People in flats and small houses want dust, crumbs and hair taken off their floors every day without doing it themselves, under beds and sofas too. They need a battery robot vacuum that sweeps along walls, picks up from hard floor and short carpet, keeps off stairs, finds its way back to its dock and has a dustbin that is easy to tip out. On some days they mop. A water tank, developed separately, then takes the dustbin's place, and the robot must know which of the two is fitted.

The buyer moulds and assembles small household appliances and will make 200,000 robots a year. It has no paint shop, and its line fits pieces by hand, without shimming or adjusting.

The dock exists already. Its two sprung contacts are 75 mm apart, 47.5 mm behind the robot's foremost edge and 10 mm above the floor. They supply 19 V, and a 38 kHz infrared beacon marks the dock.

| Need | Target or limit |
|---|---|
| Height, to pass under furniture | at most 88 mm |
| Circle in which it turns on the spot, bristles excepted | at most 390 mm |
| Mass, empty | at most 4 kg |
| Payload, dirt or water | 0.3 kg |
| Battery voltage | 14.4 V |
| Running time at 20 W on average | 1.8 h |
| Driving speed | at least 0.25 m/s |
| Suction at the fan | 1 kPa |
| Dustbin volume | at least 0.45 litre |
| Square carpet edge to climb | 5 mm |
| Push on furniture before it senses contact | at most 5 N |
| Storage temperature | down to −20 °C |
| Safety | IEC 60335-2-2 |

**Design reasoning**

**1. What the floor and the user ask**

- Weight: (3.4 + 0.3) kg × 9.81 = 36 N. If the robot is set down crooked, one wheel takes it all.
- Energy: 20 W × 1.8 h = 36 Wh.
- A 5 mm edge needs more than 5 mm under every rigid piece that doesn't roll. The lowest, the caster fork and the guards beside the wheels, are at 5.5 mm.
- Hair, stalled brushes and knocks are daily events, so every drive needs a current limit.

**2. A round body without a turret**

A square-fronted body reaches further into corners. But with its front 175 mm ahead of the axle, as far as the nose is here, its corners stay within a 390 mm circle only if the front is no wider than 2 × √(195² − 175²) = 172 mm. A round body is 332 mm wide here. It turns about the axle, 9 mm behind its centre, so it sweeps 2 × (166 + 9) = 350 mm.

A scanning turret adds about 20 mm and would leave 68 mm for the body. The hoods over the wheels already reach 69 mm. The robot is therefore to steer by wheel counts and a gyro, which isn't in the model yet, and is 78 mm high.

**3. The bin slides out at the rear**

A bin lifted from above needs a lid in the top, and a mopping cloth could not reach the floor from there. A rear bay, open below, suits bin and tank. A magnet in the bin closes a reed switch, which tells the two apart.

The bin's whole front is a door with the mouth in it. It swings 88° under the floor and tips the dirt out. The bin is clear PC, so its filling shows. A thumb latch with 4 mm of travel holds it.

**4. Wheels that follow the floor**

A motor in line with the axle would reach from the wheel's inner face, 101 mm off the middle, to 70 mm. The roller's trough ends at 78 mm. So the motor lies ahead of the wheel, and the gear case between them is the suspension arm, swinging about the motor's own axis. Over 51 mm and 23° the wheel drops 20 mm.

A 10 N spring at a 28 mm lever gives 10 × 28/51 = 5.5 N at the tyre, against an estimated load of 11.5 N. The arm leaves its upper stop above 51 × (11.5 − 5.5) = 306 N mm of drive, twice the rated torque. A switch stops the wheels when one hangs about 16 mm out.

**5. Brushes and roller**

Two side brushes reach 72 mm from their axes and sweep dirt inward. The roller alternates three bristle rows with three blades, in a V that moves dirt to the middle. Bristles comb carpet; blades wipe hard floor.

| Axis | Needed, N m | Motor through its gears, with losses |
|---|---|---|
| Wheel, 95 rpm | 0.15 | 5.7 mN m × 52.5 × 0.75 = 0.22 |
| Side brush, 139 rpm | 0.04 | 2.5 mN m × 41 × 0.8 = 0.08 |
| Roller, 1,276 rpm | 0.055 | 9.1 mN m × 8.23 × 0.85 = 0.064 |

Current limits set the peaks: 0.46 N m at a wheel, 0.25 N m at the roller. Each wheel runs in a 695 ball bearing and a plain journal, the roller in a 6801 and a 686. The side brushes run in plain bushes behind felt washers, which keep hair out.

**6. The air way**

Air enters the bin through its mouth, rises through mesh, foam and pleated paper, and leaves by a port above them. A flat duct leads it to a bought brushless blower, and a second duct to the rear wall. The vanes' tips run at 2π × 250 × 0.0243 = 38.2 m/s, so the ideal pressure is 1.2 × 38.2² = 1,750 Pa. That leaves room for losses above 1 kPa. Two rubber lip seals meet the bin, so it needs no clamp.

**7. Touch, stairs and dock**

Switches straight behind the bumper would be crushed by its 3 mm of travel. Instead, two levers at 42° to each side hold their switches pressed and release them on a hit. The finger crosses a 0.9 mm gap and moves 0.5 mm, so a frontal hit trips at about 1.4/cos 42° = 1.9 mm.

Three infrared sensors look down for stairs and four look forward. Two beacon receivers, parted by a divider, steer the robot onto the dock. The charging pads are 22 × 18 mm, which leaves room for a crooked approach.

**8. Battery and leads**

Four 18650 cells in series give 14.4 V × 3.2 Ah = 46 Wh. With all motors at their peak the drives draw 2 × 0.49 + 2.75 + 2 × 0.3 + 1.1 = 5.4 A. The rocker switch bears 6 A, the fuse 7 A and the plugs 8.5 A.

One board over the battery takes all leads. They run under the cover, with slack at the wheel arms. The start key's lead has a long loop, so the cover can stand beside the robot while it is plugged in.

**9. A glass top that must not crack its seat**

Glass resists scratches and is bought finished, black on its back. Down to −20 °C the cover shrinks 152 × 74·10⁻⁶ × 40 = 0.45 mm more than the glass, so there is a 0.7 mm gap between it and the cover's rear rim, and foam tape under it.

**Making**

- Housings: PC-ABS, injection moulded, coloured in the material; flame-retardant V0 for chassis, cover, switch panel and battery door. Most upright walls have 0.6° of draft. Slides form the bin's bay and the vent.
- Wheel arms and roller gear case: glass-filled PA6, for stiff gear centres.
- Gears: acetal against PA6 in most stages; hobbed brass pinions on the motors.
- Roller: moulded ABS core, drilled for its stapled tufts, with TPE blades moulded over it.
- Bin and exhaust duct: moulded in halves and welded by ultrasound.
- Tyres, lip seals, fan mount: moulded rubber. Tape, foam and felt: die-cut.
- Leaf spring and charging pads: stamped. Drive axles and caster stem: cold-headed.
- Bought: motors, blower, pack, glass, switches, bearings, pins, screws, tufts, pleated filter.

**Assembly and service**

1. Build wheel arms, gearboxes, roller, caster, bin and bumper on side lines.
2. Fit pads, stair sensors, lenses and caster to the chassis.
3. Screw in side gearboxes and roller drive.
4. Drop in the wheel arms, screw down their hoods, hook the springs.
5. Fit fan, ducts, seals, bump levers, front sensors and main board; plug in the leads.
6. Slide in the bin; plug in and screw on the cover.
7. Fit bumper and strip. The strip has 0.5 mm of play for the scatter of the mouldings, so nothing is adjusted.
8. Fit battery and door, roller and frame, side brushes.

The user pulls off the brushes, unlatches the roller frame and lifts out the filters by hand. The battery lies behind two screws.

**Check against the brief**

- Height: met, 78 mm of at most 88.
- Turning circle: met, 350 mm of at most 390.
- Mass: met by estimate, 3.4 kg of at most 4; to be weighed.
- Payload: met. 0.3 kg in the bin, 101 mm behind the axle, takes about 2.5 N off the caster's estimated 10.4 N.
- Voltage: met, 14.4 V.
- Running time: met at 20 W with a new pack, 14.4 × 3.2/20 = 2.3 h for the 1.8 h asked. Cells of 2.6 Ah would give 37.4/20 = 1.87 h and fall short once the pack had lost 4% of its capacity. The 3.2 Ah cells, of the same size but at a higher price, can lose 22%. At full power, about 2.5 A, it is only 3.2/2.5 = 1.3 h.
- Speed: met at 14.4 V, 95 rpm × 204 mm = 0.32 m/s. Near the end of the charge, at 12 V, it drops to about 0.324 × 12/14.4 = 0.27 m/s; to be tested. The wheels' second gear pair has 15:45 teeth for this: 14:46 would give more torque, but only 0.247 m/s at 12 V, just short of the limit.
- Suction: to be tested.
- Bin volume: about 0.52 litre by estimate; to be measured.
- Carpet edge: missed by estimate. The 24 mm caster roller needs about 10.4 × √(12² − 7²)/7 = 14.5 N to mount 5 mm, and the tyres grip with 2 × 11.5 × 0.6 = 13.8 N. The roller must grow to 30 mm, for 10.4 × √(15² − 10²)/10 = 11.6 N, which costs height under the main board and, so that it still turns in its socket, some of its trail. Socket and stem would rise by about 6 mm, but the stem ends 3 mm under the board and the leaf spring's tab lies just over the socket, so these have to be laid out anew. To follow it up, the drive wheels need a grip of √(32.5² − 27.5²)/27.5 = 0.63, slightly more than the 0.6 assumed, unless their blocks bite on the edge; the whole climb is then to be tested.
- Contact force: about 4 N by estimate; to be tested.
- Storage: to be tested. At −20 °C the glass keeps 0.25 mm of its gap to the rim. The start key, 102 mm off the centre, shifts by 102 × 74·10⁻⁶ × 40 = 0.3 mm in its hole in the glass. A gap of 0.35 mm would leave it only about 0.05 mm, so it has 0.55 mm and keeps about 0.25 mm.
- Safety standard: to be tested.
- Dock: met in plan; pads 75 mm apart, 47.5 mm behind the nose, 9.8 mm up. The buyer must say whether the contacts' 10 mm is their free height: if so, the pads press them by only 0.2 mm and must sit lower.
- Stairs, pick-up from hard floor and short carpet, finding the dock: not shown yet; each to be tested.
- Sweeping along walls: open. No sensor looks sideways, and a push square on the side moves the bumper only 1.2 mm. That brings it 1.2 × sin 42° = 0.8 mm toward a lever's finger, short of the 1.4 mm that trips the switch. The robot needs a side sensor.
- A step on the robot: not safe. The wheel arms should bear a sitting child, which is to be tested, but not an adult's step. If one breaks underfoot, someone can fall, so the instructions forbid standing on the robot. Whether a warning is enough is still to be asked of the buyer; if not, the arms must be made stronger.

Trade-offs that I accept:

- Above 0.3 N m of drive the body rises on its wheels.
- The bin's mouth has no flap, so a tilted bin can spill.
- The glass weighs 577 g, a sixth of the robot.

**To do next**

The model that follows doesn't have the larger caster roller, a side sensor or the gyro yet. Points 1 to 4 hold up its release.

1. Load the wheel arms with a child's weight.
2. Redraw the caster and drive over the carpet edge.
3. Time the robot at 12 V.
4. Add the side sensor and the gyro, and drive along walls.

design.py (build123d, millimetres) builds the pieces and their assembly, and ends with product, the parts list, where each made piece names the folder of its shop programs. Its other words: bodies: what moves as one, the first standing still; joins: how the copies of a body hold; joints: a tree, each at 0 in the pose drawn; after: joints that move first; stops: copies that meet at the end of a range; couples: gears, screws, belts and cables; followers: pushed along until they touch; rolls: how it runs on the floor; springs: their two ends; cables: drawn only; order: each copy with the way it comes from, and how far; show: about six seconds of the product at work; along: threaded on before the wire is fixed; bends: pressed aside as the other moves; limbs: a latch, tab or flap that bends as part of its piece; yearly: how many are made in a year; spec: the ratings, loads, sizes and flows of such a product; drives: what moves each axis; tools: tool points with their payload. Part 1 of 4:

FILE: design.py
"""Round robot vacuum with two side brushes, a V roller and a rear dustbin. The nose points to -y; its own left is +x."""

import functools
import math

from build123d import *


SIDES = (1, -1)  # left, right
DRAFT = 0.6
RIDGE_W, RIDGE_H, RIDGE_ANGLE = 0.6, 0.4, 60  # energy directors of the ultrasonic welds, drawn as moulded: they melt into the seam

# Body. A bearing is an angle from the nose toward the left.
HEIGHT = 78
BELLY, FLOOR = 10, 13.2  # under and upper side of the chassis floor
FLAT_R, NOSE_R, WALL_R, REAR_R, BAND_R = 137, 146, 154, 161, 166
CONE = 0.5  # rise of the belly outside FLAT_R
LEDGE_Z, DECK_Z, RIM_Z, WALL_Z = 21, 23.2, 24, 46
CEILING, TOP_Z, EDGE_Z = 71.7, 74.8, 77.5
GLASS_R, GLASS_GAP = 152, 0.7  # the cover shrinks 0.45 more than the glass down to -20 C
TAPE, TAPE_R, TAPES = (100, 20, 3), 130, 6  # strips of acrylic foam tape under the glass
TAPE_T, TAPE_SEAT = 1.2, 1  # it stands proud of its recess, and the glass squeezes it
GIRDER_X = 64
GAP = 94  # bearing at which the rear wall begins
DEEP_HOLES = [(60.3, -108.5), (117.8, 81.7)]
SMALL_HOLE = (146, -4)
TUBE_Z = 58  # chassis tubes meet the cover's bosses
PILOT, CLEAR, BOSS = 2.3, 3.2, 6.2  # for 2.9 screws
SMALL_PILOT, SMALL_CLEAR, SMALL_BOSS = 1.75, 2.4, 4.8  # for 2.2 screws
BUTTON, BUTTON_D, KEY_TURN = (-44, -92), 22, 1.2
LAMPS = [(-19, -92), (-5, -92)]
REMOTE_EYE = (-10, -101)
BUTTON_SCREWS = [(18, 9), (18, -9), (-18, 10)]  # from the button
BUTTON_BOARD_Z, BUTTON_LEAD, BUTTON_ARM_Z = 66.5, 47, (1.5, 2.8)
PANEL_BEARING, PANEL_R, PANEL_Z, ROCKER_AT, JACK_AT = -112, 152.5, 46, -8, 12.5
PANEL_L, PANEL_H, PANEL_T = 48, 26, 2.2
VENT_Y, VENT_Z, VENT_PITCH = (45, 73), 46.5, 4.3

# Bumper
BUMPER_END, BAND_END, BUMPER_TRAVEL, BUMPER_FLOAT, BUMPER_WALL = 92, 87.5, 3, 1.2, 2.7
STRIP_Z, BUMPER_Z, BAND_Z, WINDOW_Z = 15.8, 19, 47, 54
FIELD_Z, FIELD_END, FIELD_DEPTH = 25, 84.5, 0.6  # the sunk field of the band
STRIP_PLAY = 0.5  # under the chassis's ledge, for the scatter of four mouldings
STRIP_SCREW_R, STRIP_SCREWS = 161.7, (15, 50, 80.5)
NOTCH_Z = 39  # sill of the notches for leaf spring and levers
LEAF_T, LEAF_W, LEAF_R, LEAF_ROOT, LEAF_ARM, LEAF_ANGLE, LEAF_TAB = 0.3, 6, 1.8, 8, 28, 9.4, (8, 11)
LEAF_SCREW = (0, -147)
LEVER_BEARING, LEVER_R, LEVER_ARM, LEVER_TAIL, LEVER_Z, LEVER_TURN = 42, 143, 16, (15, 4), 39.3, 11
LEVER_GAP = 0.9  # between finger and bumper at rest, so that the tail seats on its switch
LEVER_SPRING, LEVER_SPRING_AT = (4, 0.3, 8), 12.5  # diameter, wire, fitted length; from the pivot
SWITCH, SWITCH_HOLES, PLUNGER_X = (12.8, 6.5, 5.8), 6.5, 1.95  # Omron D2F pattern, holes 5 under its top
PLUNGER, PLUNGER_TRAVEL = 1, 0.85  # 6 from the holes when free; it switches at 5.5 +-0.3
SWITCH_SCREW = (SWITCH_HOLES / 2, 5)  # a peg takes the other hole

# Sensors
CLIFF_BEARINGS, CLIFF_R, CLIFF_L, CLIFF_W, CLIFF_Z = (0, 72.5, -72.5), 149.7, 31, 7, 15
LENS_BEAD, LENS_BEAD_Z = 0.25, 3.4
EYE_BEARINGS, EYE_R, EYE_Z = (21, -21, 39, -39), 148.3, 50
SIGHT_BEARINGS = (0, *EYE_BEARINGS)  # the dock's receivers look out at the nose
SENSOR_L, SENSOR_W, SENSOR_T, SENSOR_LEAD = 28, 6.4, 1, 9.5
OPTIC_X, SHROUD, SHROUD_PEG, SEPTUM = 5, (16.4, 4.2, 2.9), (1.5, 1.4), 1.6  # emitter and receiver lie OPTIC_X off the middle
PLUG_SLOT = (8.4, 5, 0.4, (7.6, 0.9))  # passes a JST PHR-3 plug of 7.8 x 4.5
DOCK_W, DOCK_LEAD = 7.4, 10.8

# Drive wheels
WHEEL_X, AXLE_Y, TYRE_D, TYRE_W, RIM_D, BLOCKS = 109, 9, 65, 16, 50, 28
AXLE_Z = TYRE_D / 2
WELL = [(97, -28.5), (117.5, -28.5), (117.5, -32), (137, -32), (137, 30), (121, 30), (121, 46), (97, 46)]
ARM_X, ARM_DEPTH, ARM_LID = 119, 13, 1.5
ARM_NOSE_R, ARM_TAIL_R, ARM_DROP, GUARD_R = 14.2, 17.6, 23, 27
ARM_EARS = [(48, -19.2), (48, 19.2), (19, 17.4)]
HORN, HORN_EYE, SPRING_POST = (-5.5, 28), 2.4, (29, 32.85)
SPRING_X, SPRING_D, SPRING_WIRE, SPRING_L = 125.7, 7, 0.8, 81
JOURNAL_R, TRUNNION_R = 13.6, 4
HOOD_Z, HOOD_R = 54.1, 35  # inside
HOOD_SCREWS, HOOD_EAR, HOOD_PILOT = [(92, -22), (109, 51.2), (142.2, 22)], 3, (4.6, 1.2)
DROP_SWITCH, DROP_PLUNGER_X = (13.3, 7, 5.3), 2.85  # sealed long-stroke switch, Omron D2HW pattern
DROP_PLUNGER, CAM_PRESS = 4.2, 1.5  # it switches after 0.8 +-0.2 and ends at 2.1
DROP_SWITCH_X, CAM_R = 132.7, 20
DROP_SWITCH_Z = AXLE_Z + CAM_R + DROP_PLUNGER - CAM_PRESS
AXLE_D, AXLE_HEAD, AXLE_TIP = 5, 6.5, 4.3  # shank, hexagon head, hexagon tip
AXLE_ENDS, AXLE_SHANK = (-7.5, 13.7), (0, 10.2)  # of the hexagons, of the shank
AXLE_TAIL_D, AXLE_TAIL, AXLE_GROOVE, AXLE_CLIP = 4, -21.5, (-19.95, -19.3), (3.2, 7, 0.6)  # DIN 6799 3.2 clip
WHEEL_BEARING, GEAR_JOURNAL, GEAR_JOURNAL_END = (AXLE_D, 13, 4), 10.5, 15.2  # 695
TYRE_KEYS, TYRE_STRETCH = 6, 1.2

# Gear stages: module, driving teeth, driven teeth, shift
WHEEL_STAGES = [(0.5, 10, 50, 0.35), (0.6, 15, 45, 0.25), (0.8, 10, 35, 0.35)]
BRUSH_STAGES = [(0.5, 10, 64, 0.35), (0.5, 10, 64, 0.35)]
ROLLER_STAGES = [(0.5, 10, 72, 0.35), (0.6, 28, 32, 0)]
BACKLASH = 0.1
PINION_L, SHAFT_D, SHAFT_FLAT, BOND_GAP = 4, 2, 1.8, 0.04
PIN_D, PIN_L, PIN_SEAT, PIN_ROOM = 2, 14, 1.98, 0.7  # ISO 2338; the room over its end takes its +-0.5 of length
LEAD_IN = 0.4
GEAR_GATE_R, GATE_ROOM = 3.8, 0.6  # the compound gears are gated outside their thrust bosses; the room in which a gate's vestige runs
ARM_PIN_Z, BRUSH_PIN_Z, DRIVE_PIN_Z = (-2, 1.6), 0.9, 0.9  # floors of the pins' seats
CASE_WALL, CASE_FLOOR = 1.5, 1.6
WHEEL_SPANS, BRUSH_SPANS, ROLLER_SPANS = ([m * (a + b) / 2 for m, a, b, _ in stages] for stages in (WHEEL_STAGES, BRUSH_STAGES, ROLLER_STAGES))
ARM_L = sum(WHEEL_SPANS)
PIVOT_Y = AXLE_Y - ARM_L
DROP_SWITCH_Y = PIVOT_Y - DROP_PLUNGER_X

# Motors of the sizes 370, 500 and 385: diameter, length, distance of the face screws, shaft, bearing boss, thread
WHEEL_MOTOR, BRUSH_MOTOR, ROLLER_MOTOR = (24.4, 30.8, 17, 5.9, 6.4, 3), (32, 19.5, 17, 7, 6.4, 2.5), (27.7, 38, 16, 12.8, 10, 2.5)

# Side brushes
BRUSH_X, BRUSH_Y, BRUSH_TURN = 107, -78.5, 75
HUB_D, HUB_Z, HUB_TOP, SQUARE = 30, 7, 15.2, 5
TUFT_D, TUFT_ROOT, TUFT_Z, TUFT_DROOP, TUFT_L = 4.4, 11.5, 10.2, 14, 61
FLOOR_PRESS = 0.3  # bent bristles lie so far in the floor
DISH_R, POT_R, POT_Z = 36, 19.5, 14.5
BRUSH_CASE_R, BRUSH_CASE_H, BRUSH_JOURNAL, BRUSH_BUSH = 18.4, 12, 7.2, 11.6
FELT, FELT_T = (14, BRUSH_JOURNAL + 0.2), 2
HUB_CATCH = [(0, 9.5), (0.5, 10), (0.5, 10.4), (0, 10.9)]  # depth and height of the square's groove
BRUSH_EARS = [(30, 17.5), (30, -17.5)]

# Roller and its frame
ROLLER_Y, ROLLER_Z, CORE_D, ROLLER_HALF, TWIST, ROWS = 28, 20, 20, 70, 90, 3
ROLLER_R, BLADE_R = ROLLER_Z + 0.3, ROLLER_Z + 0.4  # bristles and blades wipe the floor by so much, and by about 0.4 more as the tyres give
APEX = -52  # angle of a bristle row's apex from straight down, toward the rear
TUFTS, TUFT_PITCH, TUFT_HOLE, TUFT_FOOT = 26, 5.3, 2.5, 7
BLADE_RING = (18, 24, 1.6)  # inside, outside, width; under the caps' flanges
CORE_HEX, CAP_PLUG, DRIVE_SQUARE, ROLLER_SHAFT = 13, 7.5, 6, (6, 158)
TROUGH_R, TROUGH_X = 21.7, (-76.8, 78.2)
FRAME_X, FRAME_Y, FRAME_Z = (-78.5, 86.7), (1.2, 64.9), (9, 11.5)
MOUTH_HALF, OPENING_Y = 73, (7.6, 53.3)
LATCH_X, LATCH_W, TAB_X = 45.7, 23, 50
CLAMP_SCREWS, CLAMP_Y = (-64, -20.5, 20.5, 64), 58
SWING_Y = 63.1  # above the latches' barbs nothing of the frame lies further back, so that it swings clear of the trough
BULGE_R, DRIVE_SCREW = 15.7, (-84.4, -2.6)
DRIVE_X, DRIVE_ANGLE, DRIVE_H = -79, 50, 13.5
DRIVE_RADII, DRIVE_EARS = (13.4, 20.4, 12.3), [(34, 17.5), (34, -17.5), (16, 23.2)]
BLOCK_X, BLOCK_R = (76.5, 83), 8.5

# Caster
CASTER_Y, SOCKET_D, FORK_D, TRAIL, CASTER_D, CASTER_W = -119, 45, 38, 8, 24, 22
SOCKET_Z, STEM_TOP, STEM_BOSS, STEM_FLOAT = 36.2, 50, 10.5, 0.4
STEM_D, STEM_COLLAR, STEM_FOOT, STEM_CLIP = 5, (8.5, 1.2), 8, (4, 9, 0.7)  # DIN 6799 4 clip

# Battery, charging pads, main board
DOOR_HALF, DOOR_Y, DOOR_T = 56.6, (-101.4, -50.9), 2
BATTERY, BATTERY_Y = (71, 38, 38), -74.3
DOOR_SCREW, DOOR_TONGUE = (50, -93.8), (41, 53)  # the side brushes' tufts lie over the screws
PAD_X, PAD_Y, PAD_L, PAD_W, PAD_T, PAD_Z = 37.5, -118.5, 22, 18, 0.46, 10.3
PAD_TAB, PAD_R, PAD_FLOOR, PAD_FOLD = 5, 0.5, 14, 3
BOARD_Z, BOARD_T, BOARD_HALF, BOARD_REAR, BOARD_R = 56, 1.6, 80, -54, 139.5
BOARD_SCREWS = [(50, -64), (14, -131)]
SPEAKER, SPEAKER_D = (-106.6, -36), 20
SOCKET_H, HARNESS_Z = 6, 68.7  # upright JST PH, XH for the roller and side brush motors, Molex PicoBlade for the speaker
LYING_PLUG = (9.2, 2.6)  # Micro-Fit 3.0 for pack and power switch: its mouth, behind the pins and above the board
PACK_PLUG, PACK_PLUG_AT = (6.9, 12.9, 25), (-42.7, BATTERY_Y, 18.5)
SOCKETS = {  # x, y, pins, turn
    "power switch": (-39, -63, 2, 0), "battery": (-25.5, -63, 3, 0), "charging socket": (-13, -60, 3, 0), "roller motor": (-4, -60, 2, 0), "speaker": (5, -60, 2, 0), "fan": (15, -60, 4, 0), "reed": (25, -60, 2, 0),
    "button": (18, -92, 6, 0), "dock": (0, -133, 4, 0), "front cliff": (0, -126, 3, 0),
    **{f"{name} {what}": (side * x, y, pins, turn) for side, name in zip(SIDES, ("left", "right")) for what, x, y, pins, turn in (
        ("wheel", 68, -60, 6, 0), ("drop switch", 74, -67, 2, 90), ("cliff", 74, -76, 3, 90), ("brush", 74, -85, 2, 90), ("bump switch", 74, -94, 2, 90), ("pad", 36, -126.5, 2, 0),
        ("nose eye", 26, -128.5, 3, 0), ("eye", 46, -123, 3, 0))}}

# Air way and dustbin
FAN, FAN_R, FAN_Z, FAN_MOTOR_D, INLET_D = (22, -19), 31, (38, 50.4), 30, 28
OUTLET_OFF, OUTLET_L = 21.5, 42
DUCT_Z, DUCT_HALF, DUCT_NOSE, DUCT_SCREWS = (52.5, 64.5), 55, 22, [(-41, 30), (57, 31)]
EXHAUST_X, EXHAUST_Y, EXHAUST_W, EXHAUST_Z, EXHAUST_SCREWS = 79, 54.8, 19, (44.5, 62.5), [(65, 22), (65, 40)]
BAY_Y, BAY_HALF, BAY_CORNER, BAY_TOP = 67.6, 98, (117.4, 109.4), 66.5
SILL_Z, ROOF_Z = 26, ROLLER_Z + TROUGH_R
BIN_Y, BIN_R, BIN_WALL, BIN_Z, LID_Z = 69.6, 160.3, 2.6, 50, 66
BIN_POST, BIN_OUT, BIN_RAMP = (66, 141.7), 120, 3
BIN_DOOR_T, BIN_DOOR_HALF, BIN_ARM_T, BIN_HINGE, BIN_PIN, BIN_DOOR_OPEN = 2, 97.5, 2.1, (104, 17), (2, 8), 88  # y and z of the hinge; its pins
BIN_FRONT, BIN_WAIST = BIN_Y + BIN_DOOR_T + 0.15, BIN_DOOR_HALF - BIN_ARM_T - 0.3
BIN_STUD, BIN_CATCH_Z, BIN_CATCH_TURN = (84, 18.3), (19.55, 23.6), 5  # the catches ride on the studs' cones and hold the door shut
LATCH_Y, LATCH_HALF, LATCH_Z, LATCH_TRAVEL, SHAFT_HALF, SHAFT_Y, GRIP_Z = 149.5, 16, 43, 4, 21.7, 137, 25
FILTER_HALF, FILTER_Y, FILTER_Z = 66, (73.6, 122.6), 45.3
FILTER_MID = sum(FILTER_Y) / 2
TRAY_FLOOR, SEAL_INSET, TRAY_GRIP = 1.4, 2.1, 14
COVER_HINGE, COVER_OPEN = (72, LID_Z - 2.5), 150  # x and z of its pin, and the angle at which it lies on the lid
HINGE_HALF, HINGE_LUG, HINGE_JAW, HINGE_PIN = 18, 7, 5, 50
REED, REED_Z, MAGNET, MAGNET_Z = (-88, 61.5), 62, (-88, 75.6), 51  # tell the bin from the tank
GASKET = 3  # soft open-cell polyurethane foam, 4 kPa when squeezed by a third
LIP_BASE, LIP_T, LIP_H, LIP_LEAN = 1, 0.85, 2.5, 50  # lip seals of 40 Shore A: the latched bin bends them by 0.5, with about 9 N in all, and can go 0.8 deeper


# Sketches

def polar(r, bearing):
    return r * math.sin(math.radians(bearing)), -r * math.cos(math.radians(bearing))


def poly(points, r=0):
    """A polygon; r, or a third number at a corner, rounds it."""
    face = Face(Wire.make_polygon([p[:2] for p in points]))
    for p in points:
        if radius := p[2] if len(p) > 2 else r:
            face = face.fillet_2d(radius, [face.vertices().sort_by_distance((*p[:2], 0))[0]])
    return face if face.normal_at().Z > 0 else -face


def paired(points, r=0):
    """A polygon of the points and their mirror images in the y axis."""
    return poly([*points, *((-p[0], *p[1:]) for p in reversed(points))], r)


def rect(x0, x1, y0, y1, r=0):
    return poly([(x0, y0), (x1, y0), (x1, y1), (x0, y1)], r)


def centred(w, h, r=0, at=(0, 0)):
    return rect(at[0] - w / 2, at[0] + w / 2, at[1] - h / 2, at[1] + h / 2, r)


def disc(d, at=(0, 0)):
    return Face(Wire.make_circle(d / 2, Plane((*at, 0))))


def ring(outer, inner, at=(0, 0)):
    return disc(outer, at) - disc(inner, at)


def hexagon(flats):
    return poly([polar(flats / math.sqrt(3), 30 + 60 * k) for k in range(6)])


def path(*steps):
    """A closed outline: each step is a point, or (a point on the way, the end) for an arc."""
    edges, here = [], steps[0]
    for step in (*steps[1:], steps[0]):
        arc = isinstance(step[0], tuple)
        if arc or math.dist(here, step) > 1e-6:
            edges.append(Edge.make_three_point_arc(here, *step) if arc else Edge.make_line(here, step))
        here = step[1] if arc else step
    face = Face(Wire(edges))
    return face if face.normal_at().Z > 0 else -face


def sector(r0, r1, a, b):
    mid = (a + b) / 2
    return path(polar(r0, a), polar(r1, a), (polar(r1, mid), polar(r1, b)), polar(r0, b), (polar(r0, mid), polar(r0, a)))


def bar(a, b, width):
    length = math.dist(a, b)
    return Pos(*a) * Rot(0, 0, math.degrees(math.atan2(b[1] - a[1], b[0] - a[0]))) * rect(0, length, -width / 2, width / 2)


def link(a, ra, b, rb):
    """Two circles and the tangents between them."""
    way, lean = math.atan2(b[1] - a[1], b[0] - a[0]), math.acos((ra - rb) / math.dist(a, b))
    on = lambda c, r, t: (c[0] + r * math.cos(way + t), c[1] + r * math.sin(way + t))
    return path(on(a, ra, -lean), on(b, rb, -lean), (on(b, rb, 0), on(b, rb, lean)), on(a, ra, lean), (on(a, ra, math.pi), on(a, ra, -lean)))


def arch(middle, z, r, foot):
    """Upright sides from foot to z, and a half circle above."""
    return path((middle - r, foot), (middle + r, foot), (middle + r, z), ((middle, z + r), (middle - r, z)))


def gear(stage, driven):
    """Involute teeth of 20 degrees with round roots, the first on +x. The driven wheel takes the backlash."""
    module, teeth, shift = stage[0], stage[1 + driven], -stage[3] if driven else stage[3]
    pitch, alpha = module * teeth / 2, math.radians(20)
    base, root, tip = pitch * math.cos(alpha), pitch + module * (shift - 1.25), pitch + module * (shift + 1)
    inv = lambda a: math.tan(a) - a
    thick = module * (math.pi / 2 + 2 * shift * math.tan(alpha)) - BACKLASH * driven
    half = lambda r: thick / (2 * pitch) + inv(alpha) - inv(math.acos(min(base / r, 1)))
    at = lambda r, k, off=0: (r * math.cos(t := 2 * math.pi * k / teeth + off), r * math.sin(t))
    on = lambda r, k, side: at(r, k, side * half(r))
    low = root + module / 4
    start, steps = max(base, low), [on(low, 0, -1)]
    for k in range(teeth):
        steps += [on(start, k, -1), (on((start + tip) / 2, k, -1), on(tip, k, -1)), on(tip, k, 1), (on((start + tip) / 2, k, 1), on(start, k, 1)), on(low, k, 1), (at(root, k + 0.5), on(low, k + 1, -1))]
    return path(*steps)


# Features

def prism(sketch, z0, z1, draft=DRAFT):
    """The sketch extruded from z0 to z1. It narrows toward z1 by the draft, or widens if that is negative."""
    solid = Solid.extrude(Pos(0, 0, z0) * sketch.face(), (0, 0, z1 - z0))
    if not draft:
        return solid
    walls = [f for f in solid.faces() if abs(f.normal_at().Z) < 0.5]
    return solid.draft(walls, Plane((0, 0, z0), z_dir=(0, 0, z1 - z0)), draft)


def peg(d, at, z0, z1, draft=DRAFT):
    plane, h = Plane((*at, z0), x_dir=(1, 0, 0), z_dir=(0, 0, z1 - z0)), abs(z1 - z0)
    return Solid.make_cone(d / 2, d / 2 - h * math.tan(math.radians(draft)), h, plane) if draft else Solid.make_cylinder(d / 2, h, plane)


def hole(d, at, z0, z1):
    return peg(d, at, z0, z1, 0)


def block(x0, x1, y0, y1, z0, z1):
    return Solid.make_box(abs(x1 - x0), abs(y1 - y0), abs(z1 - z0), Plane((min(x0, x1), min(y0, y1), min(z0, z1))))


def turned(profile, a=0, b=360):
    """A profile in (r, z) revolved about z from one bearing to another."""
    face = profile if isinstance(profile, Face) else poly(profile)
    return Solid.revolve(Rot(0, 0, a - 90) * Rot(90, 0, 0) * face, b - a, Axis.Z)


def seat(d, at, mouth, floor, lead=LEAD_IN):
    """A straight bore with a lead-in chamfer at its mouth."""
    return Pos(*at) * turned([(0, mouth), (d / 2 + lead, mouth), (d / 2, mouth + math.copysign(lead, floor - mouth)), (d / 2, floor), (0, floor)])


def hex_seat(flats, mouth, floor):
    """A hexagon socket, and the cone that leads into it."""
    return [prism(hexagon(flats), mouth, floor, 0), peg(flats * 2 / math.sqrt(3) + 0.3, (0, 0), mouth, mouth + math.copysign(1, floor - mouth), 35)]


def weld_ridges(seam, z):
    """Energy directors under a lid's face at z."""
    return [prism(face, z, z - RIDGE_H, RIDGE_ANGLE / 2) for face in seam.faces()]


def across(profile, x0, x1):
    """A profile in (y, z) extruded along x."""
    return Solid.extrude(Plane.YZ.offset(x0).location * profile.face(), (x1 - x0, 0, 0))


def along(profile, y0, y1, draft=0):
    """A profile in (x, z) extruded along y."""
    return Plane.XZ.location * prism(profile, -y0, -y1, draft)


def both(*solids):
    return [*solids, *(s.mirror(Plane.YZ) for s in solids)]


def mirrored(points):
    return [(s * x, y) for s in SIDES for x, y in points]


def pad(*solids):
    add([s for solid in solids for s in solid.solids()])


def pocket(*solids):
    add([s for solid in solids for s in solid.solids()], mode=Mode.SUBTRACT)


# Frames of the units

def facing(bearing, r=0, z=0):
    """On the rim at that bearing, with -y pointing out."""
    return Rot(0, 0, bearing) * Pos(0, -r, z)


def frame(origin, x, z):
    return Plane(origin, x_dir=x, z_dir=z).location


def arm_frame(side):
    """On the pivot, x toward the axle, z outboard."""
    return frame((side * ARM_X, PIVOT_Y, AXLE_Z), (0, 1, 0), (side, 0, 0))


def brush_frame(side):
    """On the brush's axis under its gear case, x inboard."""
    return frame((side * BRUSH_X, BRUSH_Y, DECK_Z), (-side, 0, 0), (0, 0, 1))


def lever_frame(side):
    """On a bump lever's pivot."""
    return facing(side * LEVER_BEARING, LEVER_R, LEVER_Z) * Pos(-side * LEVER_ARM, 0, 0)


def bump_switch_frame(side):
    """The plunger points out along -y, and the lever's tail holds it pressed."""
    return lever_frame(side) * Pos(-side * LEVER_TAIL[0] - PLUNGER_X, LEVER_TAIL[1] + PLUNGER - PLUNGER_TRAVEL, 2)


def cliff_frame(bearing):
    """Under the ledge, z down; on both sides x points to the rear."""
    return facing(bearing, CLIFF_R, LEDGE_Z) * Rot(0, 0, 180 * (bearing <= 0)) * Rot(180, 0, 0)


DRIVE_FRAME = frame((DRIVE_X, ROLLER_Y, ROLLER_Z), (0, -math.cos(math.radians(DRIVE_ANGLE)), math.sin(math.radians(DRIVE_ANGLE))), (-1, 0, 0))
PANEL_FRAME = facing(PANEL_BEARING, PANEL_R, PANEL_Z) * Rot(90, 0, 0)
OUTLET_FRAME = Pos(*FAN, 0) * Rot(0, 0, 45) * Pos(OUTLET_L, -OUTLET_OFF, 0)


def spot(place, x=0, y=0, z=0):
    return tuple((place * Pos(x, y, z)).position)


# Chassis

def belly_cone(lift=0):
    """All that lies under the belly's cone."""
    return turned([(FLAT_R - 4, BELLY - 4 * CONE + lift), (180, BELLY + (180 - FLAT_R) * CONE + lift), (180, 0), (FLAT_R - 4, 0)])


def well_wall(out):
    """The wall round the left wheel and its arm: its inside moved out by so much."""
    return poly([(96.7 - out, -57 - out), (134.3 + out, -57 - out), (134.3 + out, -32.3 - out), (137.3 + out, -32.3 - out), (137.3 + out, 30.3 + out),
                 (121.3 + out, 30.3 + out), (121.3 + out, 46.3 + out), (96.7 - out, 46.3 + out)])


def saddles():
    """Bearings of the left arm, half in the chassis and half in the hood."""
    return [across(disc(2 * JOURNAL_R + 0.25, (PIVOT_Y, AXLE_Z)), 93, 98), across(disc(2 * TRUNNION_R + 0.2, (PIVOT_Y, AXLE_Z)), 133, 138)]


def trough(out):
    """The roller's trough and the throat behind it."""
    r = TROUGH_R + out
    side = path((ROLLER_Y - r - 0.15, BELLY - 1), (66, BELLY - 1), (66, ROLLER_Z + r), (ROLLER_Y, ROLLER_Z + r),
                ((ROLLER_Y - r * math.sqrt(0.5), ROLLER_Z + r * math.sqrt(0.5)), (ROLLER_Y - r, ROLLER_Z)))
    return across(side, -90, 90) & prism(rect(TROUGH_X[0] - out, TROUGH_X[1] + out, 0, FRAME_Y[1] + 0.4 + out), BELLY + 1 if out else BELLY - 1, 50)


def drive_outline(inset=0):
    centres = (0, ROLLER_SPANS[1], sum(ROLLER_SPANS))
    first, *rest = (disc(2 * (r - inset), (x, 0)) for x, r in zip(centres, DRIVE_RADII))
    return first + rest


def door_outline(out=0):
    return rect(-DOOR_HALF - out, DOOR_HALF + out, DOOR_Y[0] - out, DOOR_Y[1] + out, 4 + out)


def battery_bay(out=0):
    return centred(BATTERY[0] + 1.4 + 2 * out, BATTERY[1] + 1.4 + 2 * out, 2 + out, (0, BATTERY_Y))


def plug_bay(out=0):
    """Beside the pack, for its plug and leads."""
    return rect(PACK_PLUG_AT[0] - PACK_PLUG[0] / 2 - 0.5 - out, -30, BATTERY_Y - 8 - out, BATTERY_Y + 8 + out)


def bay_outline():
    return paired([(BAY_HALF, BAY_Y), (99.4, 116), (105, 119.7), (120, 130), (120, 190)])


def bay_openings():
    """The mouth, and the windows that the roller frame's latches catch in."""
    return [along(rect(-MOUTH_HALF + 1, MOUTH_HALF - 1, SILL_Z, ROOF_Z - 0.3), BAY_Y + 1, 63.5, 0), *both(block(LATCH_X - 5.5, LATCH_X + 5.5, 63.5, BAY_Y + 1, 13.5, 17.5))]


def drive_notch():
    """The roller's square passes here."""
    return across(arch(ROLLER_Y, ROLLER_Z, 6, 10.5), FRAME_X[0] - 0.35, -75)


def lens_beads(play=0):
    """They snap into grooves on both long sides of a cliff sensor's pocket."""
    half, z, run = CLIFF_W / 2 - 0.05, LENS_BEAD_Z, 0.4 + play
    side = [(half, z - run), (half + LENS_BEAD + play, z), (half, z + run)]
    return across(poly(side + [(-y, z) for y, z in reversed(side)]), -5 - 15 * play, 5 + 15 * play)


def chassis_ribs():
    """Spokes round the caster's boss, girders from the front wall to the trough, ribs across, and webs in the rear corners."""
    rib = lambda a, b, top: prism(bar(a, b, 2.8), BELLY + 1, top)
    x, tube = GIRDER_X, DEEP_HOLES[1]
    spokes = [prism(bar((0, CASTER_Y), (s * BOARD_SCREWS[1][0], y), 2), SOCKET_Z + 1, STEM_TOP - 4) for s in SIDES for y in (BOARD_SCREWS[1][1], 2 * CASTER_Y - BOARD_SCREWS[1][1])]
    return [*spokes, *both(rib((x, -138), (x, 10), 34), *(rib((38, y), (x, y), 33) for y in (BOARD_SCREWS[0][1], DOOR_SCREW[1])), rib((x, HOOD_SCREWS[0][1]), HOOD_SCREWS[0], 30),
                  rib(HOOD_SCREWS[1], tube, 30), rib(tube, (129.4, 89.8), 26), rib((100, 68), (142, 68), 26)),
            rib((-x, -47), (x, -47), 28), rib((-x, -6), (FAN[0] - 13.6, -6), 25), rib((FAN[0] + 13.6, -6), (x, -6), 25)]


def make_chassis():
    root, brush, caster = BELLY + 1, (BRUSH_X, BRUSH_Y), (0, CASTER_Y)
    deep, roof = mirrored(DEEP_HOLES), BELLY + DOOR_T + BATTERY[2] + 0.5
    brush_bosses = [spot(brush_frame(s), *ear)[:2] for s in SIDES for ear in BRUSH_EARS]
    pivots = [spot(lever_frame(s))[:2] for s in SIDES]
    plug_seat = prism(centred(PACK_PLUG[0] + 0.3, PACK_PLUG[1] + 0.3, at=PACK_PLUG_AT[:2]), 31, 35, 0)
    with BuildPart() as part:
        # Tub, with the front wall behind the bumper
        with BuildSketch(Plane.XY.offset(BELLY)):
            Circle(REAR_R)
        extrude(amount=RIM_Z - BELLY)
        pocket(turned([(0, FLOOR), (136.2, FLOOR), (156, 23.1), (156.1, 30), (0, 30)]))
        pad(*both(turned([(144.2, 15), (158, 21.5), (158, RIM_Z), (144.3, RIM_Z)], GAP - 1, GAP + 0.8)))
        pocket(prism(sector(140, 175, -GAP, GAP), LEDGE_Z, RIM_Z + 1, 0))
        pad(turned([(143.8, 15), (152, 19), (152, LEDGE_Z), (WALL_R + 0.1, LEDGE_Z), (WALL_R + 0.1, RIM_Z), (WALL_R - 0.2, WALL_Z), (151.6, WALL_Z), (151.3, DECK_Z), (143.9, DECK_Z)], -GAP, GAP))
        pad(*(prism(sector(155.8, 158.6, a, b), RIM_Z - 1.5, top) for a, b, top in ((GAP + 2, 130, 43), (-130, -GAP - 2, 32))),
            *both(block(152.5, 158.9 - BUMPER_FLOAT, -14, -2, LEDGE_Z, RIM_Z)))  # lips behind the cover's wall, guides for the bumper

        # Housings of brushes, caster, battery and roller
        mound = path((0, root), (DISH_R + 2, root), (DISH_R + 1.5, FLOOR), ((29.7, 15.4), (POT_R + 2, 17)), (POT_R + 1.9, DECK_Z), (0, DECK_Z))
        pad(*both(Pos(*brush) * turned(mound)),
            prism(door_outline(2.3), root, BELLY + DOOR_T + 2, 0),
            *both(prism(rect(18, 55, -130, -103, 2), root, PAD_FLOOR, 0)),
            prism(rect(FRAME_X[0] - 2, FRAME_X[1] + 2.3, FRAME_Y[0] - 2.3, 66), root, 13.5, 0))
        pad(peg(SOCKET_D + 5.6, caster, root, SOCKET_Z + 3), peg(STEM_BOSS, caster, SOCKET_Z, STEM_TOP),
            prism(battery_bay(2.8), root, roof + 2.8), prism(plug_bay(2), root, 34),
            trough(2), across(arch(ROLLER_Y, ROLLER_Z, BLOCK_R + 2.4, root), 79, 90) & prism(centred(30, 2 * BLOCK_R + 4.7, at=(BLOCK_X[1] - 12.4, ROLLER_Y)), root, 40))

        # Walls of the wheel wells and the bin's bay
        slant = poly([(BAY_HALF - 0.6, BAY_Y - 2.2), (BAY_HALF + 3, BAY_Y - 2.2), (BAY_CORNER[0] + 2.5, BAY_CORNER[1] - 2.4), (BAY_CORNER[0] - 1.1, BAY_CORNER[1] - 2.4)])
        pad(*both(prism(well_wall(2.3) - well_wall(0), root, AXLE_Z)),
            prism(rect(-BAY_HALF - 1, BAY_HALF + 1, BAY_Y - 3.2, BAY_Y + 1), root, BAY_TOP),
            *both(prism(slant, root, BAY_TOP) & peg(317.2, (0, 0), root, BAY_TOP + 1), prism(poly([(96, BAY_Y), (100.2, BAY_Y), (101.6, 118), (96, 118)]), root, RIM_Z)))

        # Tubes, bosses, seats and ribs
        pad(*(peg(11, at, root, TUBE_Z) for at in deep), *(peg(8.6, at, root, TUBE_Z) for at in mirrored([SMALL_HOLE])),
            *(peg(BOSS + 0.4, at, root, AXLE_Z) for at in mirrored(HOOD_SCREWS)), *(peg(HOOD_PILOT[0], at, AXLE_Z, AXLE_Z + HOOD_PILOT[1], 8) for at in mirrored(HOOD_SCREWS)),
            *(peg(BOSS, at, root, DECK_Z) for at in brush_bosses),
            *(peg(9.5, at, root, BOARD_Z) for at in mirrored(BOARD_SCREWS[:1])),
            *(peg(BOSS, at, SOCKET_Z + 1, BOARD_Z) for at in mirrored(BOARD_SCREWS[1:])),
            *(peg(BOSS, at, ROOF_Z - 1, DUCT_Z[0]) for at in DUCT_SCREWS), *(peg(BOSS, at, ROOF_Z - 1, EXHAUST_Z[1]) for at in EXHAUST_SCREWS),
            *(peg(6.6, at, root, LEVER_Z) for at in pivots), peg(BOSS, LEAF_SCREW, LEDGE_Z, NOTCH_Z + 0.5), peg(10, DRIVE_SCREW, root, 15, 0),
            prism(ring(FAN_MOTOR_D + 9.4, FAN_MOTOR_D + 4.8, FAN), root, 26),
            *both(peg(11.4, DOOR_SCREW, root, 16), peg(SMALL_BOSS + 0.6, DOOR_SCREW, 15, 25)),
            prism(centred(8, 8.4, 2, (REED[0], REED[1] + 0.4)) + centred(8, 4, at=(REED[0], REED[1] + 3)), root, REED_Z), *both(prism(centred(6, 7.4, at=(SMALL_HOLE[0] + 3.4, SMALL_HOLE[1])), DECK_Z - 1, WALL_Z - 1)))
        forks = both(prism(rect(12, 15.8, -2.6, 1.7), DECK_Z - 1, EYE_Z + 3), prism(rect(12.6, 15.2, -3.6, -2), DECK_Z - 1, WALL_Z - 1))
        cradle = lever_frame(1) * Pos(LEVER_SPRING_AT, 0, 0) * prism(rect(-3.7, 3.7, 6.5, 11.1) - rect(-1.8, 1.8, 6, 9.15), 12 - LEVER_Z, 4)
        stand = [prism(rect(-6, 6, 3.5, 6.5), -LEVER_Z + 10, -SWITCH[2] / 2), prism(rect(-0.9, 0.9, 1, 9), -LEVER_Z + 10, -SWITCH[2] / 2),
                 hole(1.9, (-SWITCH_SCREW[0], SWITCH_SCREW[1]), -4, 0), peg(SMALL_BOSS + 0.2, SWITCH_SCREW, -LEVER_Z + 10, -SWITCH[2] / 2)]
        posts = both(prism(rect(22.2, 26.2, -1.6, 3.8), 15, PANEL_Z + PANEL_H / 2) - block(0, PANEL_L / 2 + 0.1, -0.1, PANEL_T + 0.1, PANEL_Z - PANEL_H / 2, 70))
        pad(*(facing(b, EYE_R) * fork for b in SIGHT_BEARINGS for fork in forks), *(bump_switch_frame(s) * x for s in SIDES for x in stand),
            *(facing(PANEL_BEARING, PANEL_R) * post for post in posts), prism(centred(2, 14, at=(128, EXHAUST_Y)), root, EXHAUST_Z[0]),
            *both(cradle), *chassis_ribs())

        # Underside: cone, step for the bumper strip, rims, bulge over the roller's gear
        land = prism(paired([(24, -130), (18, -145.5)]), 0, 20, 0) & belly_cone() - belly_cone(-0.8) - block(-30, 30, -150, -120, 0, BELLY)
        pocket(belly_cone() - land, prism(sector(NOSE_R + 0.1, 176, -GAP, GAP), LEDGE_Z, 8, -DRAFT))
        pad(*both(peg(2 * POT_R + 3.4, brush, LEDGE_Z + 0.5, POT_Z)),
            *(facing(b, CLIFF_R) * prism(poly([(-17, 5), (-17, -4.7, 4.5), (17, -4.7, 4.5), (17, 5)]), LEDGE_Z + 2, CLIFF_Z) for b in CLIFF_BEARINGS),
            across(disc(2 * BULGE_R, (ROLLER_Y, ROLLER_Z)), -98, FRAME_X[0] - 0.3) & block(-99, -70, 0, 60, 0, root))
        dish = path((0, 8), (DISH_R, 8), (DISH_R, BELLY), ((29, 13), (POT_R + 1.9, POT_Z)), (POT_R, POT_Z), (POT_R - 0.1, LEDGE_Z), (0, LEDGE_Z))
        tray = poly([(15, -132), (54.5, -132), (52.5, -127), (52.5, -105.5), (15, -105.5)]) - centred(PAD_L - 2 * PAD_T, PAD_W, 1, (PAD_X, PAD_Y))
        pocket(*both(Pos(*brush) * turned(dish), prism(poly(WELL), 2, 16.5, 0)), prism(bay_outline(), 0, RIM_Z + 1, 0), block(-BAY_HALF, BAY_HALF, BAY_Y, 75, 0, 70),
               *both(prism(tray, 9, 11.5, 0), prism(centred(PAD_L + 1, PAD_W + 1, at=(PAD_X, PAD_Y)), 9, PAD_Z, 0)),
               prism(door_outline(0.3), 9, BELLY + DOOR_T, 0), prism(rect(FRAME_X[0] - 0.3, FRAME_X[1] + 0.3, FRAME_Y[0] - 0.3, FRAME_Y[1] + 0.3, 1), 9, FRAME_Z[1], 0))
        pocket(peg(SOCKET_D, caster, 8, SOCKET_Z), prism(battery_bay(), root, roof), prism(plug_bay(), root, 32), plug_seat,
               trough(0), across(arch(ROLLER_Y, ROLLER_Z, BLOCK_R + 0.15, 9), 72, 90) & prism(rect(70, BLOCK_X[1] + 0.4, 0, 60), 9, 40), drive_notch(),
               DRIVE_FRAME * prism(drive_outline(-0.25), -0.2, DRIVE_H + 1.7, 0) & block(-100, -70, -20, 60, 0, 16),
               *(facing(b, CLIFF_R) * prism(centred(CLIFF_L, CLIFF_W, 3.2), CLIFF_Z - 1, LEDGE_Z, 0) for b in CLIFF_BEARINGS), *(cliff_frame(b) * lens_beads(0.02) for b in CLIFF_BEARINGS))

        # Openings in the walls
        stop = arm_frame(1) * Rot(0, 0, -ARM_DROP) * prism(link((0, 0), ARM_NOSE_R, (ARM_L, 0), ARM_TAIL_R), -1, ARM_DEPTH + 2.2, 0) & block(100, 140, -40, -30, 5, 15)
        pocket(*both(*saddles(), stop), *bay_openings(), block(-DUCT_HALF - 2.3, DUCT_HALF + 2.3, 60, 70, 50, 70),
               *(facing(b, WALL_R) * prism(centred(w, 7), WALL_Z + 1, sill, 1) for b, w, sill in ((0, 11, NOTCH_Z - 0.6), (LEVER_BEARING, 8, NOTCH_Z), (-LEVER_BEARING, 8, NOTCH_Z))),
               *(facing(b, EYE_R) * block(-SENSOR_L / 2 - 0.1, SENSOR_L / 2 + 0.1, -SENSOR_T - 0.1, 0.1, EYE_Z - SENSOR_W / 2, 60) for b in SIGHT_BEARINGS),
               *both(across(poly([(108, RIM_Z), (119, RIM_Z - BIN_RAMP), (119, RIM_Z + 1), (108, RIM_Z + 1)]), 95, 102)))  # ramps that lift the bin onto its ledges

        # Screw holes, slots and ways for the leads
        pocket(*(peg(7, at, BELLY - 0.5, TUBE_Z - 2.5) for at in deep), *(peg(5.6, at, BELLY, TUBE_Z - 2.5) for at in mirrored([SMALL_HOLE])),
               *(peg(5.5, at, root, 44) for at in mirrored(BOARD_SCREWS[:1])), hole(6.2, DRIVE_SCREW, 9, 13))
        pocket(*(hole(CLEAR, at, 50, TUBE_Z) for at in deep), *(hole(SMALL_CLEAR, at, 50, TUBE_Z) for at in mirrored([SMALL_HOLE])), hole(CLEAR, DRIVE_SCREW, 12, 16),
               *(peg(PILOT, at, AXLE_Z + HOOD_PILOT[1], 15) for at in mirrored(HOOD_SCREWS)), *(peg(PILOT, at, DECK_Z, 13.5) for at in brush_bosses),
               *(peg(PILOT, at, BOARD_Z, 40) for at in mirrored(BOARD_SCREWS)), peg(PILOT, LEAF_SCREW, NOTCH_Z + 0.5, 24),
               *(peg(PILOT, at, top, ROOF_Z + 2) for places, top in ((DUCT_SCREWS, DUCT_Z[0]), (EXHAUST_SCREWS, EXHAUST_Z[1])) for at in places), *(peg(3.25, at, LEVER_Z, 17) for at in pivots),
               *(bump_switch_frame(s) * peg(1.6, SWITCH_SCREW, -SWITCH[2] / 2, -11) for s in SIDES),
               seat(STEM_D + 0.2, caster, SOCKET_Z, STEM_TOP), peg(4.3, REED, REED_Z, 16), *both(hole(BRUSH_BUSH + 0.3, brush, 20, 24)),
               *both(hole(7.8, DOOR_SCREW, root, 14), peg(SMALL_PILOT, DOOR_SCREW, 14, 23.5), block(DOOR_TONGUE[0] - 0.3, DOOR_TONGUE[1] + 0.3, DOOR_Y[1] - 5.5, DOOR_Y[1] + 0.3, root, 15)),
               block(-5, 5, CASTER_Y, CASTER_Y + SOCKET_D / 2 + 1.4, root, BELLY + DOOR_T + 1.8),  # a fingernail gets over the door's edge here
               *both(block(TAB_X - 6.3, TAB_X + 6.3, FRAME_Y[0] - 0.3, 3.9, root, 14)),
               *(prism(centred(1.2, PAD_TAB + 0.3, at=(x + s * (PAD_L / 2 + 0.14), y)), 9, 15, 0) for x, y in mirrored([(PAD_X, PAD_Y)]) for s in SIDES),
               *(facing(b, CLIFF_R) * prism(slot if b > 0 else slot.mirror(Plane.YZ), 20, DECK_Z + 8, 0) for b in CLIFF_BEARINGS for slot in [centred(*PLUG_SLOT)]))
    return part.part


def make_switch_panel():
    """Slides into two posts of the chassis, behind the cover's window; a fork of the cover holds it down. Its holes take a KCD1 rocker switch and an M8 socket."""
    with BuildPart() as part:
        with BuildSketch():
            Rectangle(PANEL_L, PANEL_H)
            chamfer(vertices().group_by(Axis.Y)[0], 0.8)
            with Locations((ROCKER_AT, 0)):
                Rectangle(19.2, 12.9, mode=Mode.SUBTRACT)
            with Locations((JACK_AT, 0)):
                Circle(4.1, mode=Mode.SUBTRACT)
        extrude(amount=-PANEL_T)
    return part.part


def make_battery_door():
    """Two tongues hook into the chassis at its rear edge, and two screws hold its front."""
    top, rear = BELLY + DOOR_T, DOOR_Y[1]
    tongue = poly([(rear - 2, top - 1), (rear, top - 1), (rear, top + 2.1), (rear + 1.6, top + 2.1), (rear + 2, top + 2.5), (rear + 2, top + 3.9), (rear - 1.9, top + 3.9)])
    with BuildPart() as part:
        with BuildSketch(Plane.XY.offset(BELLY)):
            add(door_outline())
            with Locations((0, CASTER_Y)):
                Circle(SOCKET_D / 2 + 0.1, mode=Mode.SUBTRACT)
        extrude(amount=DOOR_T)
        pad(*both(across(tongue, 0, DOOR_HALF) & prism(rect(*DOOR_TONGUE, rear - 5, rear + 5), top - 1, top + 5), hole(7.4, DOOR_SCREW, top, top + 2)))
        with Locations(*(Location((*at, BELLY), (180, 0, 0)) for at in mirrored([DOOR_SCREW]))):
            CounterBoreHole(SMALL_CLEAR / 2, 2.3, 1.9, 4)
    return part.part


LENS_DEPTH = LEDGE_Z - CLIFF_Z - 0.4


def make_cliff_lens():
    """In the frame of its pocket: z down from the ledge. The shroud's septum parts its two windows."""
    depth = LENS_DEPTH
    with BuildPart() as part:
        with BuildSketch(Plane.XY.offset(depth - 2.6)):
            RectangleRounded(CLIFF_L - 0.1, CLIFF_W - 0.1, 3.2)
        extrude(amount=2.6)
        pad(*both(prism(rect(11.8, 13.8, -2, 2), depth - 1, SENSOR_T)), lens_beads())  # legs that hold the board
        pocket(prism(centred(22, 4.4, 1), depth - 3, depth - 1.6, 0), prism(centred(19, 4.4, 1.5), depth - 0.4, depth + 1, 0), prism(centred(SEPTUM + 0.2, 4.4), 0, depth, 0))
        with Locations(*((s * OPTIC_X, 0, depth - 0.4) for s in SIDES)):
            Cone(1.9, 1.1, 0.4, align=(Align.CENTER, Align.CENTER, Align.MIN))
    return part.part


def make_sensor_shroud():
    """Opaque: a chamber each for emitter and receiver, and a septum between them. Two pegs place it, and it is bonded; z = 0 on its board."""
    length, wide, high = SHROUD
    with BuildPart() as part:
        with BuildSketch():
            RectangleRounded(length, wide, 0.6)
            with Locations((OPTIC_X, 0), (-OPTIC_X, 0)):
                RectangleRounded(4.4, 2.2, 0.4, mode=Mode.SUBTRACT)
        extrude(amount=high)
        pad(prism(centred(SEPTUM, wide), high, LENS_DEPTH - SENSOR_T, 0), *both(peg(SHROUD_PEG[1] - 0.05, (SHROUD_PEG[0], 0), 0, -SENSOR_T + 0.1, 2)))
    return part.part


def bent_strip(steps, thickness, radius):
    """The section of a bent strip. Steps: straight lengths, and (angle,) for bends to the left; it starts along +x, with its metal to the left."""
    x, y, way, low, high = 0, 0, 0, [(0, 0)], [(0, thickness)]
    for step in steps:
        if isinstance(step, tuple):
            turn, r = math.radians(step[0]), radius + thickness if step[0] > 0 else -radius
            cx, cy = x - r * math.sin(way), y + r * math.cos(way)
            on = lambda t, q: (cx + q * math.sin(way + t), cy - q * math.cos(way + t))
            low.append((on(turn / 2, r), on(turn, r)))
            high.append((on(turn / 2, r - thickness), on(turn, r - thickness)))
            (x, y), way = low[-1][1], way + turn
        else:
            x, y = x + step * math.cos(way), y + step * math.sin(way)
            low.append((x, y))
            high.append((x - thickness * math.sin(way), y + thickness * math.cos(way)))
    end = lambda s: s[1] if isinstance(s[0], tuple) else s
    back = [(b[0], end(a)) if isinstance(b[0], tuple) else end(a) for a, b in zip(high, high[1:])][::-1]
    return path(*low, end(high[-1]), *back)


PAD_FLAT = PAD_L / 2 - PAD_T - PAD_R
PAD_RISE = PAD_FLOOR - PAD_Z - 2 * PAD_R
PAD_BEND = math.pi / 2 * (PAD_R + PAD_T / 2)


def make_charging_pad(folded=True):
    """Its two tabs go up through the floor and are folded over it."""
    steps = [PAD_FLAT, (90,), PAD_RISE, (90,), PAD_FOLD] if folded else [PAD_FLAT, (90,), PAD_RISE + PAD_BEND + PAD_FOLD]
    with BuildPart() as part:
        with BuildSketch():
            RectangleRounded(PAD_L, PAD_W, 1.5)
            with Locations((PAD_L / 2, 0), (-PAD_L / 2, 0)):
                Rectangle(2 * (PAD_T + PAD_R + 0.3), PAD_TAB + 2, mode=Mode.SUBTRACT)
        extrude(amount=PAD_T)
        pad(*both(along(bent_strip(steps, PAD_T, PAD_R), -PAD_TAB / 2, PAD_TAB / 2)))
    return part.part


# Top cover

def cover_openings(top):
    """What the rear wall leaves to the bumper and to the bin."""
    return [prism(sector(100, 300, -GAP - 0.2, GAP + 0.2), RIM_Z, top), prism(rect(-BAY_CORNER[0] - 0.6, BAY_CORNER[0] + 0.6, 60, 200), RIM_Z - 1, BAY_TOP)]

def tape_frames():
    return [facing(360 * (k + 0.5) / TAPES, TAPE_R, TOP_Z - TAPE_SEAT) for k in range(TAPES)]


def make_top_cover():
    bosses = [(at, BOSS + 0.6, PILOT) for at in mirrored(DEEP_HOLES)] + [(at, SMALL_BOSS + 0.6, SMALL_PILOT) for at in mirrored([SMALL_HOLE])]
    posts = [(BUTTON[0] + x, BUTTON[1] + y) for x, y in BUTTON_SCREWS]
    board, panel = BUTTON_BOARD_Z + BOARD_T, PANEL_Z + PANEL_H / 2
    with BuildPart() as part:
        # Rear wall with its rim round the glass
        pad(turned([(GLASS_R - 2, RIM_Z), (REAR_R, RIM_Z), (REAR_R - 0.8, EDGE_Z, 3), (GLASS_R + GLASS_GAP, EDGE_Z), (GLASS_R + GLASS_GAP, TOP_Z), (GLASS_R - 2, TOP_Z)], GAP - 1, 361 - GAP))
        room = turned([(140, 20), (REAR_R - 2.05, 20), (REAR_R - 2.9, TOP_Z + 0.3, 1), (WALL_R + 0.3, TOP_Z + 0.3), (WALL_R + 0.2, CEILING), (140, CEILING)])
        pocket(*cover_openings(HEIGHT), room - prism(sector(100, 175, -GAP - 0.85, GAP + 0.85), 19, HEIGHT, -DRAFT))
        # Deck under the glass, front skirt, and ledges for the bumper's lip
        with BuildSketch(Plane.XY.offset(CEILING)):
            Circle(GLASS_R + 1)
        extrude(amount=TOP_Z - CEILING)
        pad(turned([(151.6, WALL_Z), (WALL_R - 0.2, WALL_Z), (WALL_R + 0.15, TOP_Z), (151.25, TOP_Z)], -GAP - 0.5, GAP + 0.5),
            *both(prism(sector(153, 155.9, 38, 48), TOP_Z - 2, TOP_Z, 0), prism(sector(153, 156.8, 74, 84), TOP_Z - 2, TOP_Z, 0)))
        # Ribs that guide the bin and stiffen the deck, catch for the latch, bosses
        pad(*both(prism(rect(29.2, 30.8, BAY_Y - 1, 156), CEILING + 1, BAY_TOP), prism(rect(79.2, 80.8, BAY_Y - 1, 138), CEILING + 1, BAY_TOP)),
            prism(rect(-BAY_HALF, BAY_HALF, BAY_Y - 1.8, BAY_Y), CEILING + 1, BAY_TOP), prism(rect(-105, 105, 111.2, 112.8), CEILING + 1, BAY_TOP + 2),
            prism(rect(-13, 13, 156.9, 158.9), TOP_Z + 1, BAY_TOP),
            *(block(-85, 85, y - 0.75, y + 0.75, CEILING - 1.8, CEILING + 1) for y in (-30, 18)), *both(block(29.25, 30.75, -30, BAY_Y - 1, CEILING - 1.8, CEILING + 1)),
            *(peg(d, at, CEILING + 1, TUBE_Z) for at, d, _ in bosses), *(peg(SMALL_BOSS, at, CEILING + 1, board) for at in posts), *(hole(7, at, CEILING + 1, board + BUTTON_ARM_Z[1]) for at in posts[:2]))
        # Posts that hold down the bump levers, the front sensors' boards and the switch panel
        fork = prism(rect(-1, 1, -1.9, PANEL_T + 1.9), CEILING + 1, panel - 3) - block(-2, 2, -0.15, PANEL_T + 0.15, 50, panel + 0.2)
        pad(*(peg(4, spot(lever_frame(s))[:2], CEILING + 1, LEVER_Z + 4.2) for s in SIDES), facing(PANEL_BEARING, PANEL_R) * fork,
            *(facing(b, EYE_R) * prism(rect(-0.9, 0.9, -1.3, 2.2), CEILING + 1, EYE_Z - SENSOR_W / 2 + (SENSOR_W if b else DOCK_W) + 0.2) for b in SIGHT_BEARINGS))
        pocket(*(hole(d, at, TUBE_Z, CEILING) for at, _, d in bosses), *(hole(SMALL_PILOT, at, 60, CEILING + 1.9) for at in posts),
               hole(BUTTON_D + 0.6, BUTTON, 70, 76), *(hole(4, at, 70, 76) for at in LAMPS), hole(10.5, REMOTE_EYE, 70, 76),
               *(facing(b, WALL_R) * prism(centred(22, 8), WALL_Z - 1, WINDOW_Z, 1) for b in SIGHT_BEARINGS), *cover_windows(),
               *(place * prism(centred(TAPE[0] + 1, TAPE[1] + 1, TAPE[2]), 0, TAPE_SEAT + 1, 0) for place in tape_frames()))
        pad(prism(rect(-0.9, 0.9, -153.6, -EYE_R - SENSOR_T - 0.2), CEILING + 1, WALL_Z + 0.5))  # divider between the dock's receivers
    return part.part


def cover_windows():
    """The window for switch and socket, then the slots of the exhaust."""
    slots = [Plane.YZ.location * prism(rect(*VENT_Y, VENT_Z + k * VENT_PITCH, VENT_Z + k * VENT_PITCH + 2.3, 1), 156, 138) for k in range(4)]
    return [Plane.YZ.location * prism(centred(39, 19.4, 4, (polar(REAR_R, PANEL_BEARING)[1], PANEL_Z)), -158, -135), *slots]


def make_top_glass():
    with BuildPart() as part:
        with BuildSketch():
            Circle(GLASS_R)
            with Locations(BUTTON):
                Circle(BUTTON_D / 2 + 0.5, mode=Mode.SUBTRACT)
        extrude(amount=HEIGHT - TOP_Z)
        chamfer(part.edges().group_by(Axis.Z)[-1], 0.5)
    return part.part


def make_glass_tape():
    """It takes up the difference in expansion between glass and cover."""
    return foam(centred(*TAPE), thickness=TAPE_T)


def make_button():
    """A cap on two spring arms whose eyes are clamped under the cover; z = 0 on its board."""
    top, (low, high) = HEIGHT - BUTTON_BOARD_Z - BOARD_T, BUTTON_ARM_Z
    with BuildPart() as part:
        pad(turned([(0, top), (BUTTON_D / 2 - 0.1, top, 0.6), (BUTTON_D / 2, low), (BUTTON_D / 2 - 1.3, low), (BUTTON_D / 2 - 1.5, top - 1.6), (0, top - 1.6)]), peg(3, (0, 0), top - 1, 2))
        for x, y in BUTTON_SCREWS[:2]:
            pad(prism(link((0, y), 1.2, (x, y), 1.2) - disc(BUTTON_D - 2), low, high, 0), hole(7.6, (x, y), 0, high))
            pocket(hole(SMALL_BOSS + 0.1, (x, y), 0, high))
    return part.part


# Bumper

def strip_screws():
    return [polar(STRIP_SCREW_R, s * b) for s in SIDES for b in STRIP_SCREWS]


def span(end, top):
    """All between the bearings of two ends, which lean by the draft."""
    return prism(sector(100, 175, -end, end), BUMPER_Z - 1, top)


def bumper_rooms():
    """Behind the shell, behind its band, and the openings behind the window: a pair for each sensor, with a rib between them."""
    w = BUMPER_WALL
    return [turned([(0, 18), (161.9 - w, 18), (161.1 - w, TOP_Z + 0.1), (0, TOP_Z + 0.1)], 180, 540),
            turned([(140, 18), (BAND_R - w, 18), (BAND_R - 0.3 - w, BAND_Z - 2), (140, BAND_Z - 2)], -100, 100) & span(BAND_END - 0.8, BAND_Z),
            *(prism(sector(157, BAND_R - 3.1, b + mid - 2, b + mid + 2), BAND_Z - 3, WINDOW_Z - 1.2) for b in SIGHT_BEARINGS for mid in (2.4, -2.4))]


def make_bumper():
    end = polar(BAND_R, FIELD_END)[1]
    with BuildPart() as part:
        pad(turned([(150, BUMPER_Z), (161.9, BUMPER_Z), (161.1, EDGE_Z, 3), (150, EDGE_Z)], -100, 100) & span(BUMPER_END, HEIGHT),
            turned([(150, BUMPER_Z), (BAND_R, BUMPER_Z), (BAND_R - 0.3, BAND_Z), (150, BAND_Z)], -100, 100) & span(BAND_END + 0.1, HEIGHT))
        pocket(*bumper_rooms(), hole(2 * (GLASS_R + BUMPER_FLOAT + 0.1), (0, BUMPER_FLOAT - BUMPER_TRAVEL), 70, 80))
        field = across(poly([(-170, FIELD_Z), (end, FIELD_Z, 8), (end + 0.4, BAND_Z + 1), (-170, BAND_Z + 1)]), -170, 170)
        pocket(field - peg(2 * (BAND_R - FIELD_DEPTH), (0, 0), BUMPER_Z, HEIGHT))
        boss = prism(link((0, 0), 2.05, (0, -1.5), 1.4), BUMPER_Z, BAND_Z - 1, -DRAFT)
        pad(*(facing(s * b, STRIP_SCREW_R) * boss for s in SIDES for b in STRIP_SCREWS))
        pocket(*(hole(SMALL_PILOT, at, BUMPER_Z, BUMPER_Z + 19) for at in strip_screws()))
    return part.part


def make_bumper_window():
    with BuildPart() as part:
        pad(turned([(BAND_R - 2.6, BAND_Z), (BAND_R - 1, BAND_Z), (BAND_R - 1.02, BAND_Z + 1.6), (162.5, WINDOW_Z), (161.45, WINDOW_Z), (161.48, WINDOW_Z - 1.6)], -BAND_END, BAND_END))
    return part.part


def make_bumper_strip():
    inner, top = 152.5, LEDGE_Z - STRIP_PLAY
    with BuildPart() as part:
        pad(turned([(inner, STRIP_Z + 0.8), (inner + 1, STRIP_Z), (BAND_R - 1.7, STRIP_Z), (BAND_R, BUMPER_Z - 1.2), (BAND_R, BUMPER_Z), (155.2, BUMPER_Z), (155, top), (inner + 0.1, top)], -BUMPER_END, BUMPER_END))
        pad(*both(prism(rect(155.5, 158.9, -2, 0.8), BUMPER_Z - 1, RIM_Z)))  # pegs that stop it behind the chassis's guides
        side = poly([polar(145, 61.5), (*polar(158.8, 64), 6), (*polar(158.8, 71.5), 60), (*polar(158.8, 79), 6), polar(145, 82)])
        nose = paired([(26, -146), (17.5, -CLIFF_R - 4.7 - BUMPER_TRAVEL, 5)])
        pocket(prism(nose, 10, 25, 0), *both(hole(53, (BRUSH_X, BRUSH_Y), 10, 25), prism(side, 10, 25, 0), prism(poly([(BAND_R - 0.3, -16), (161.8, 6.5), (170, 6.5), (170, -16)]), 10, 25, 0)),
               turned([(150, 10), (155.9, 10), (155.9, STRIP_Z), (150, STRIP_Z + 3.6)], -22, 22))
        with Locations(*(Location((*at, STRIP_Z), (180, 0, 0)) for at in strip_screws())):
            CounterBoreHole(SMALL_CLEAR / 2, 2.3, 1.9, 4)
    return part.part
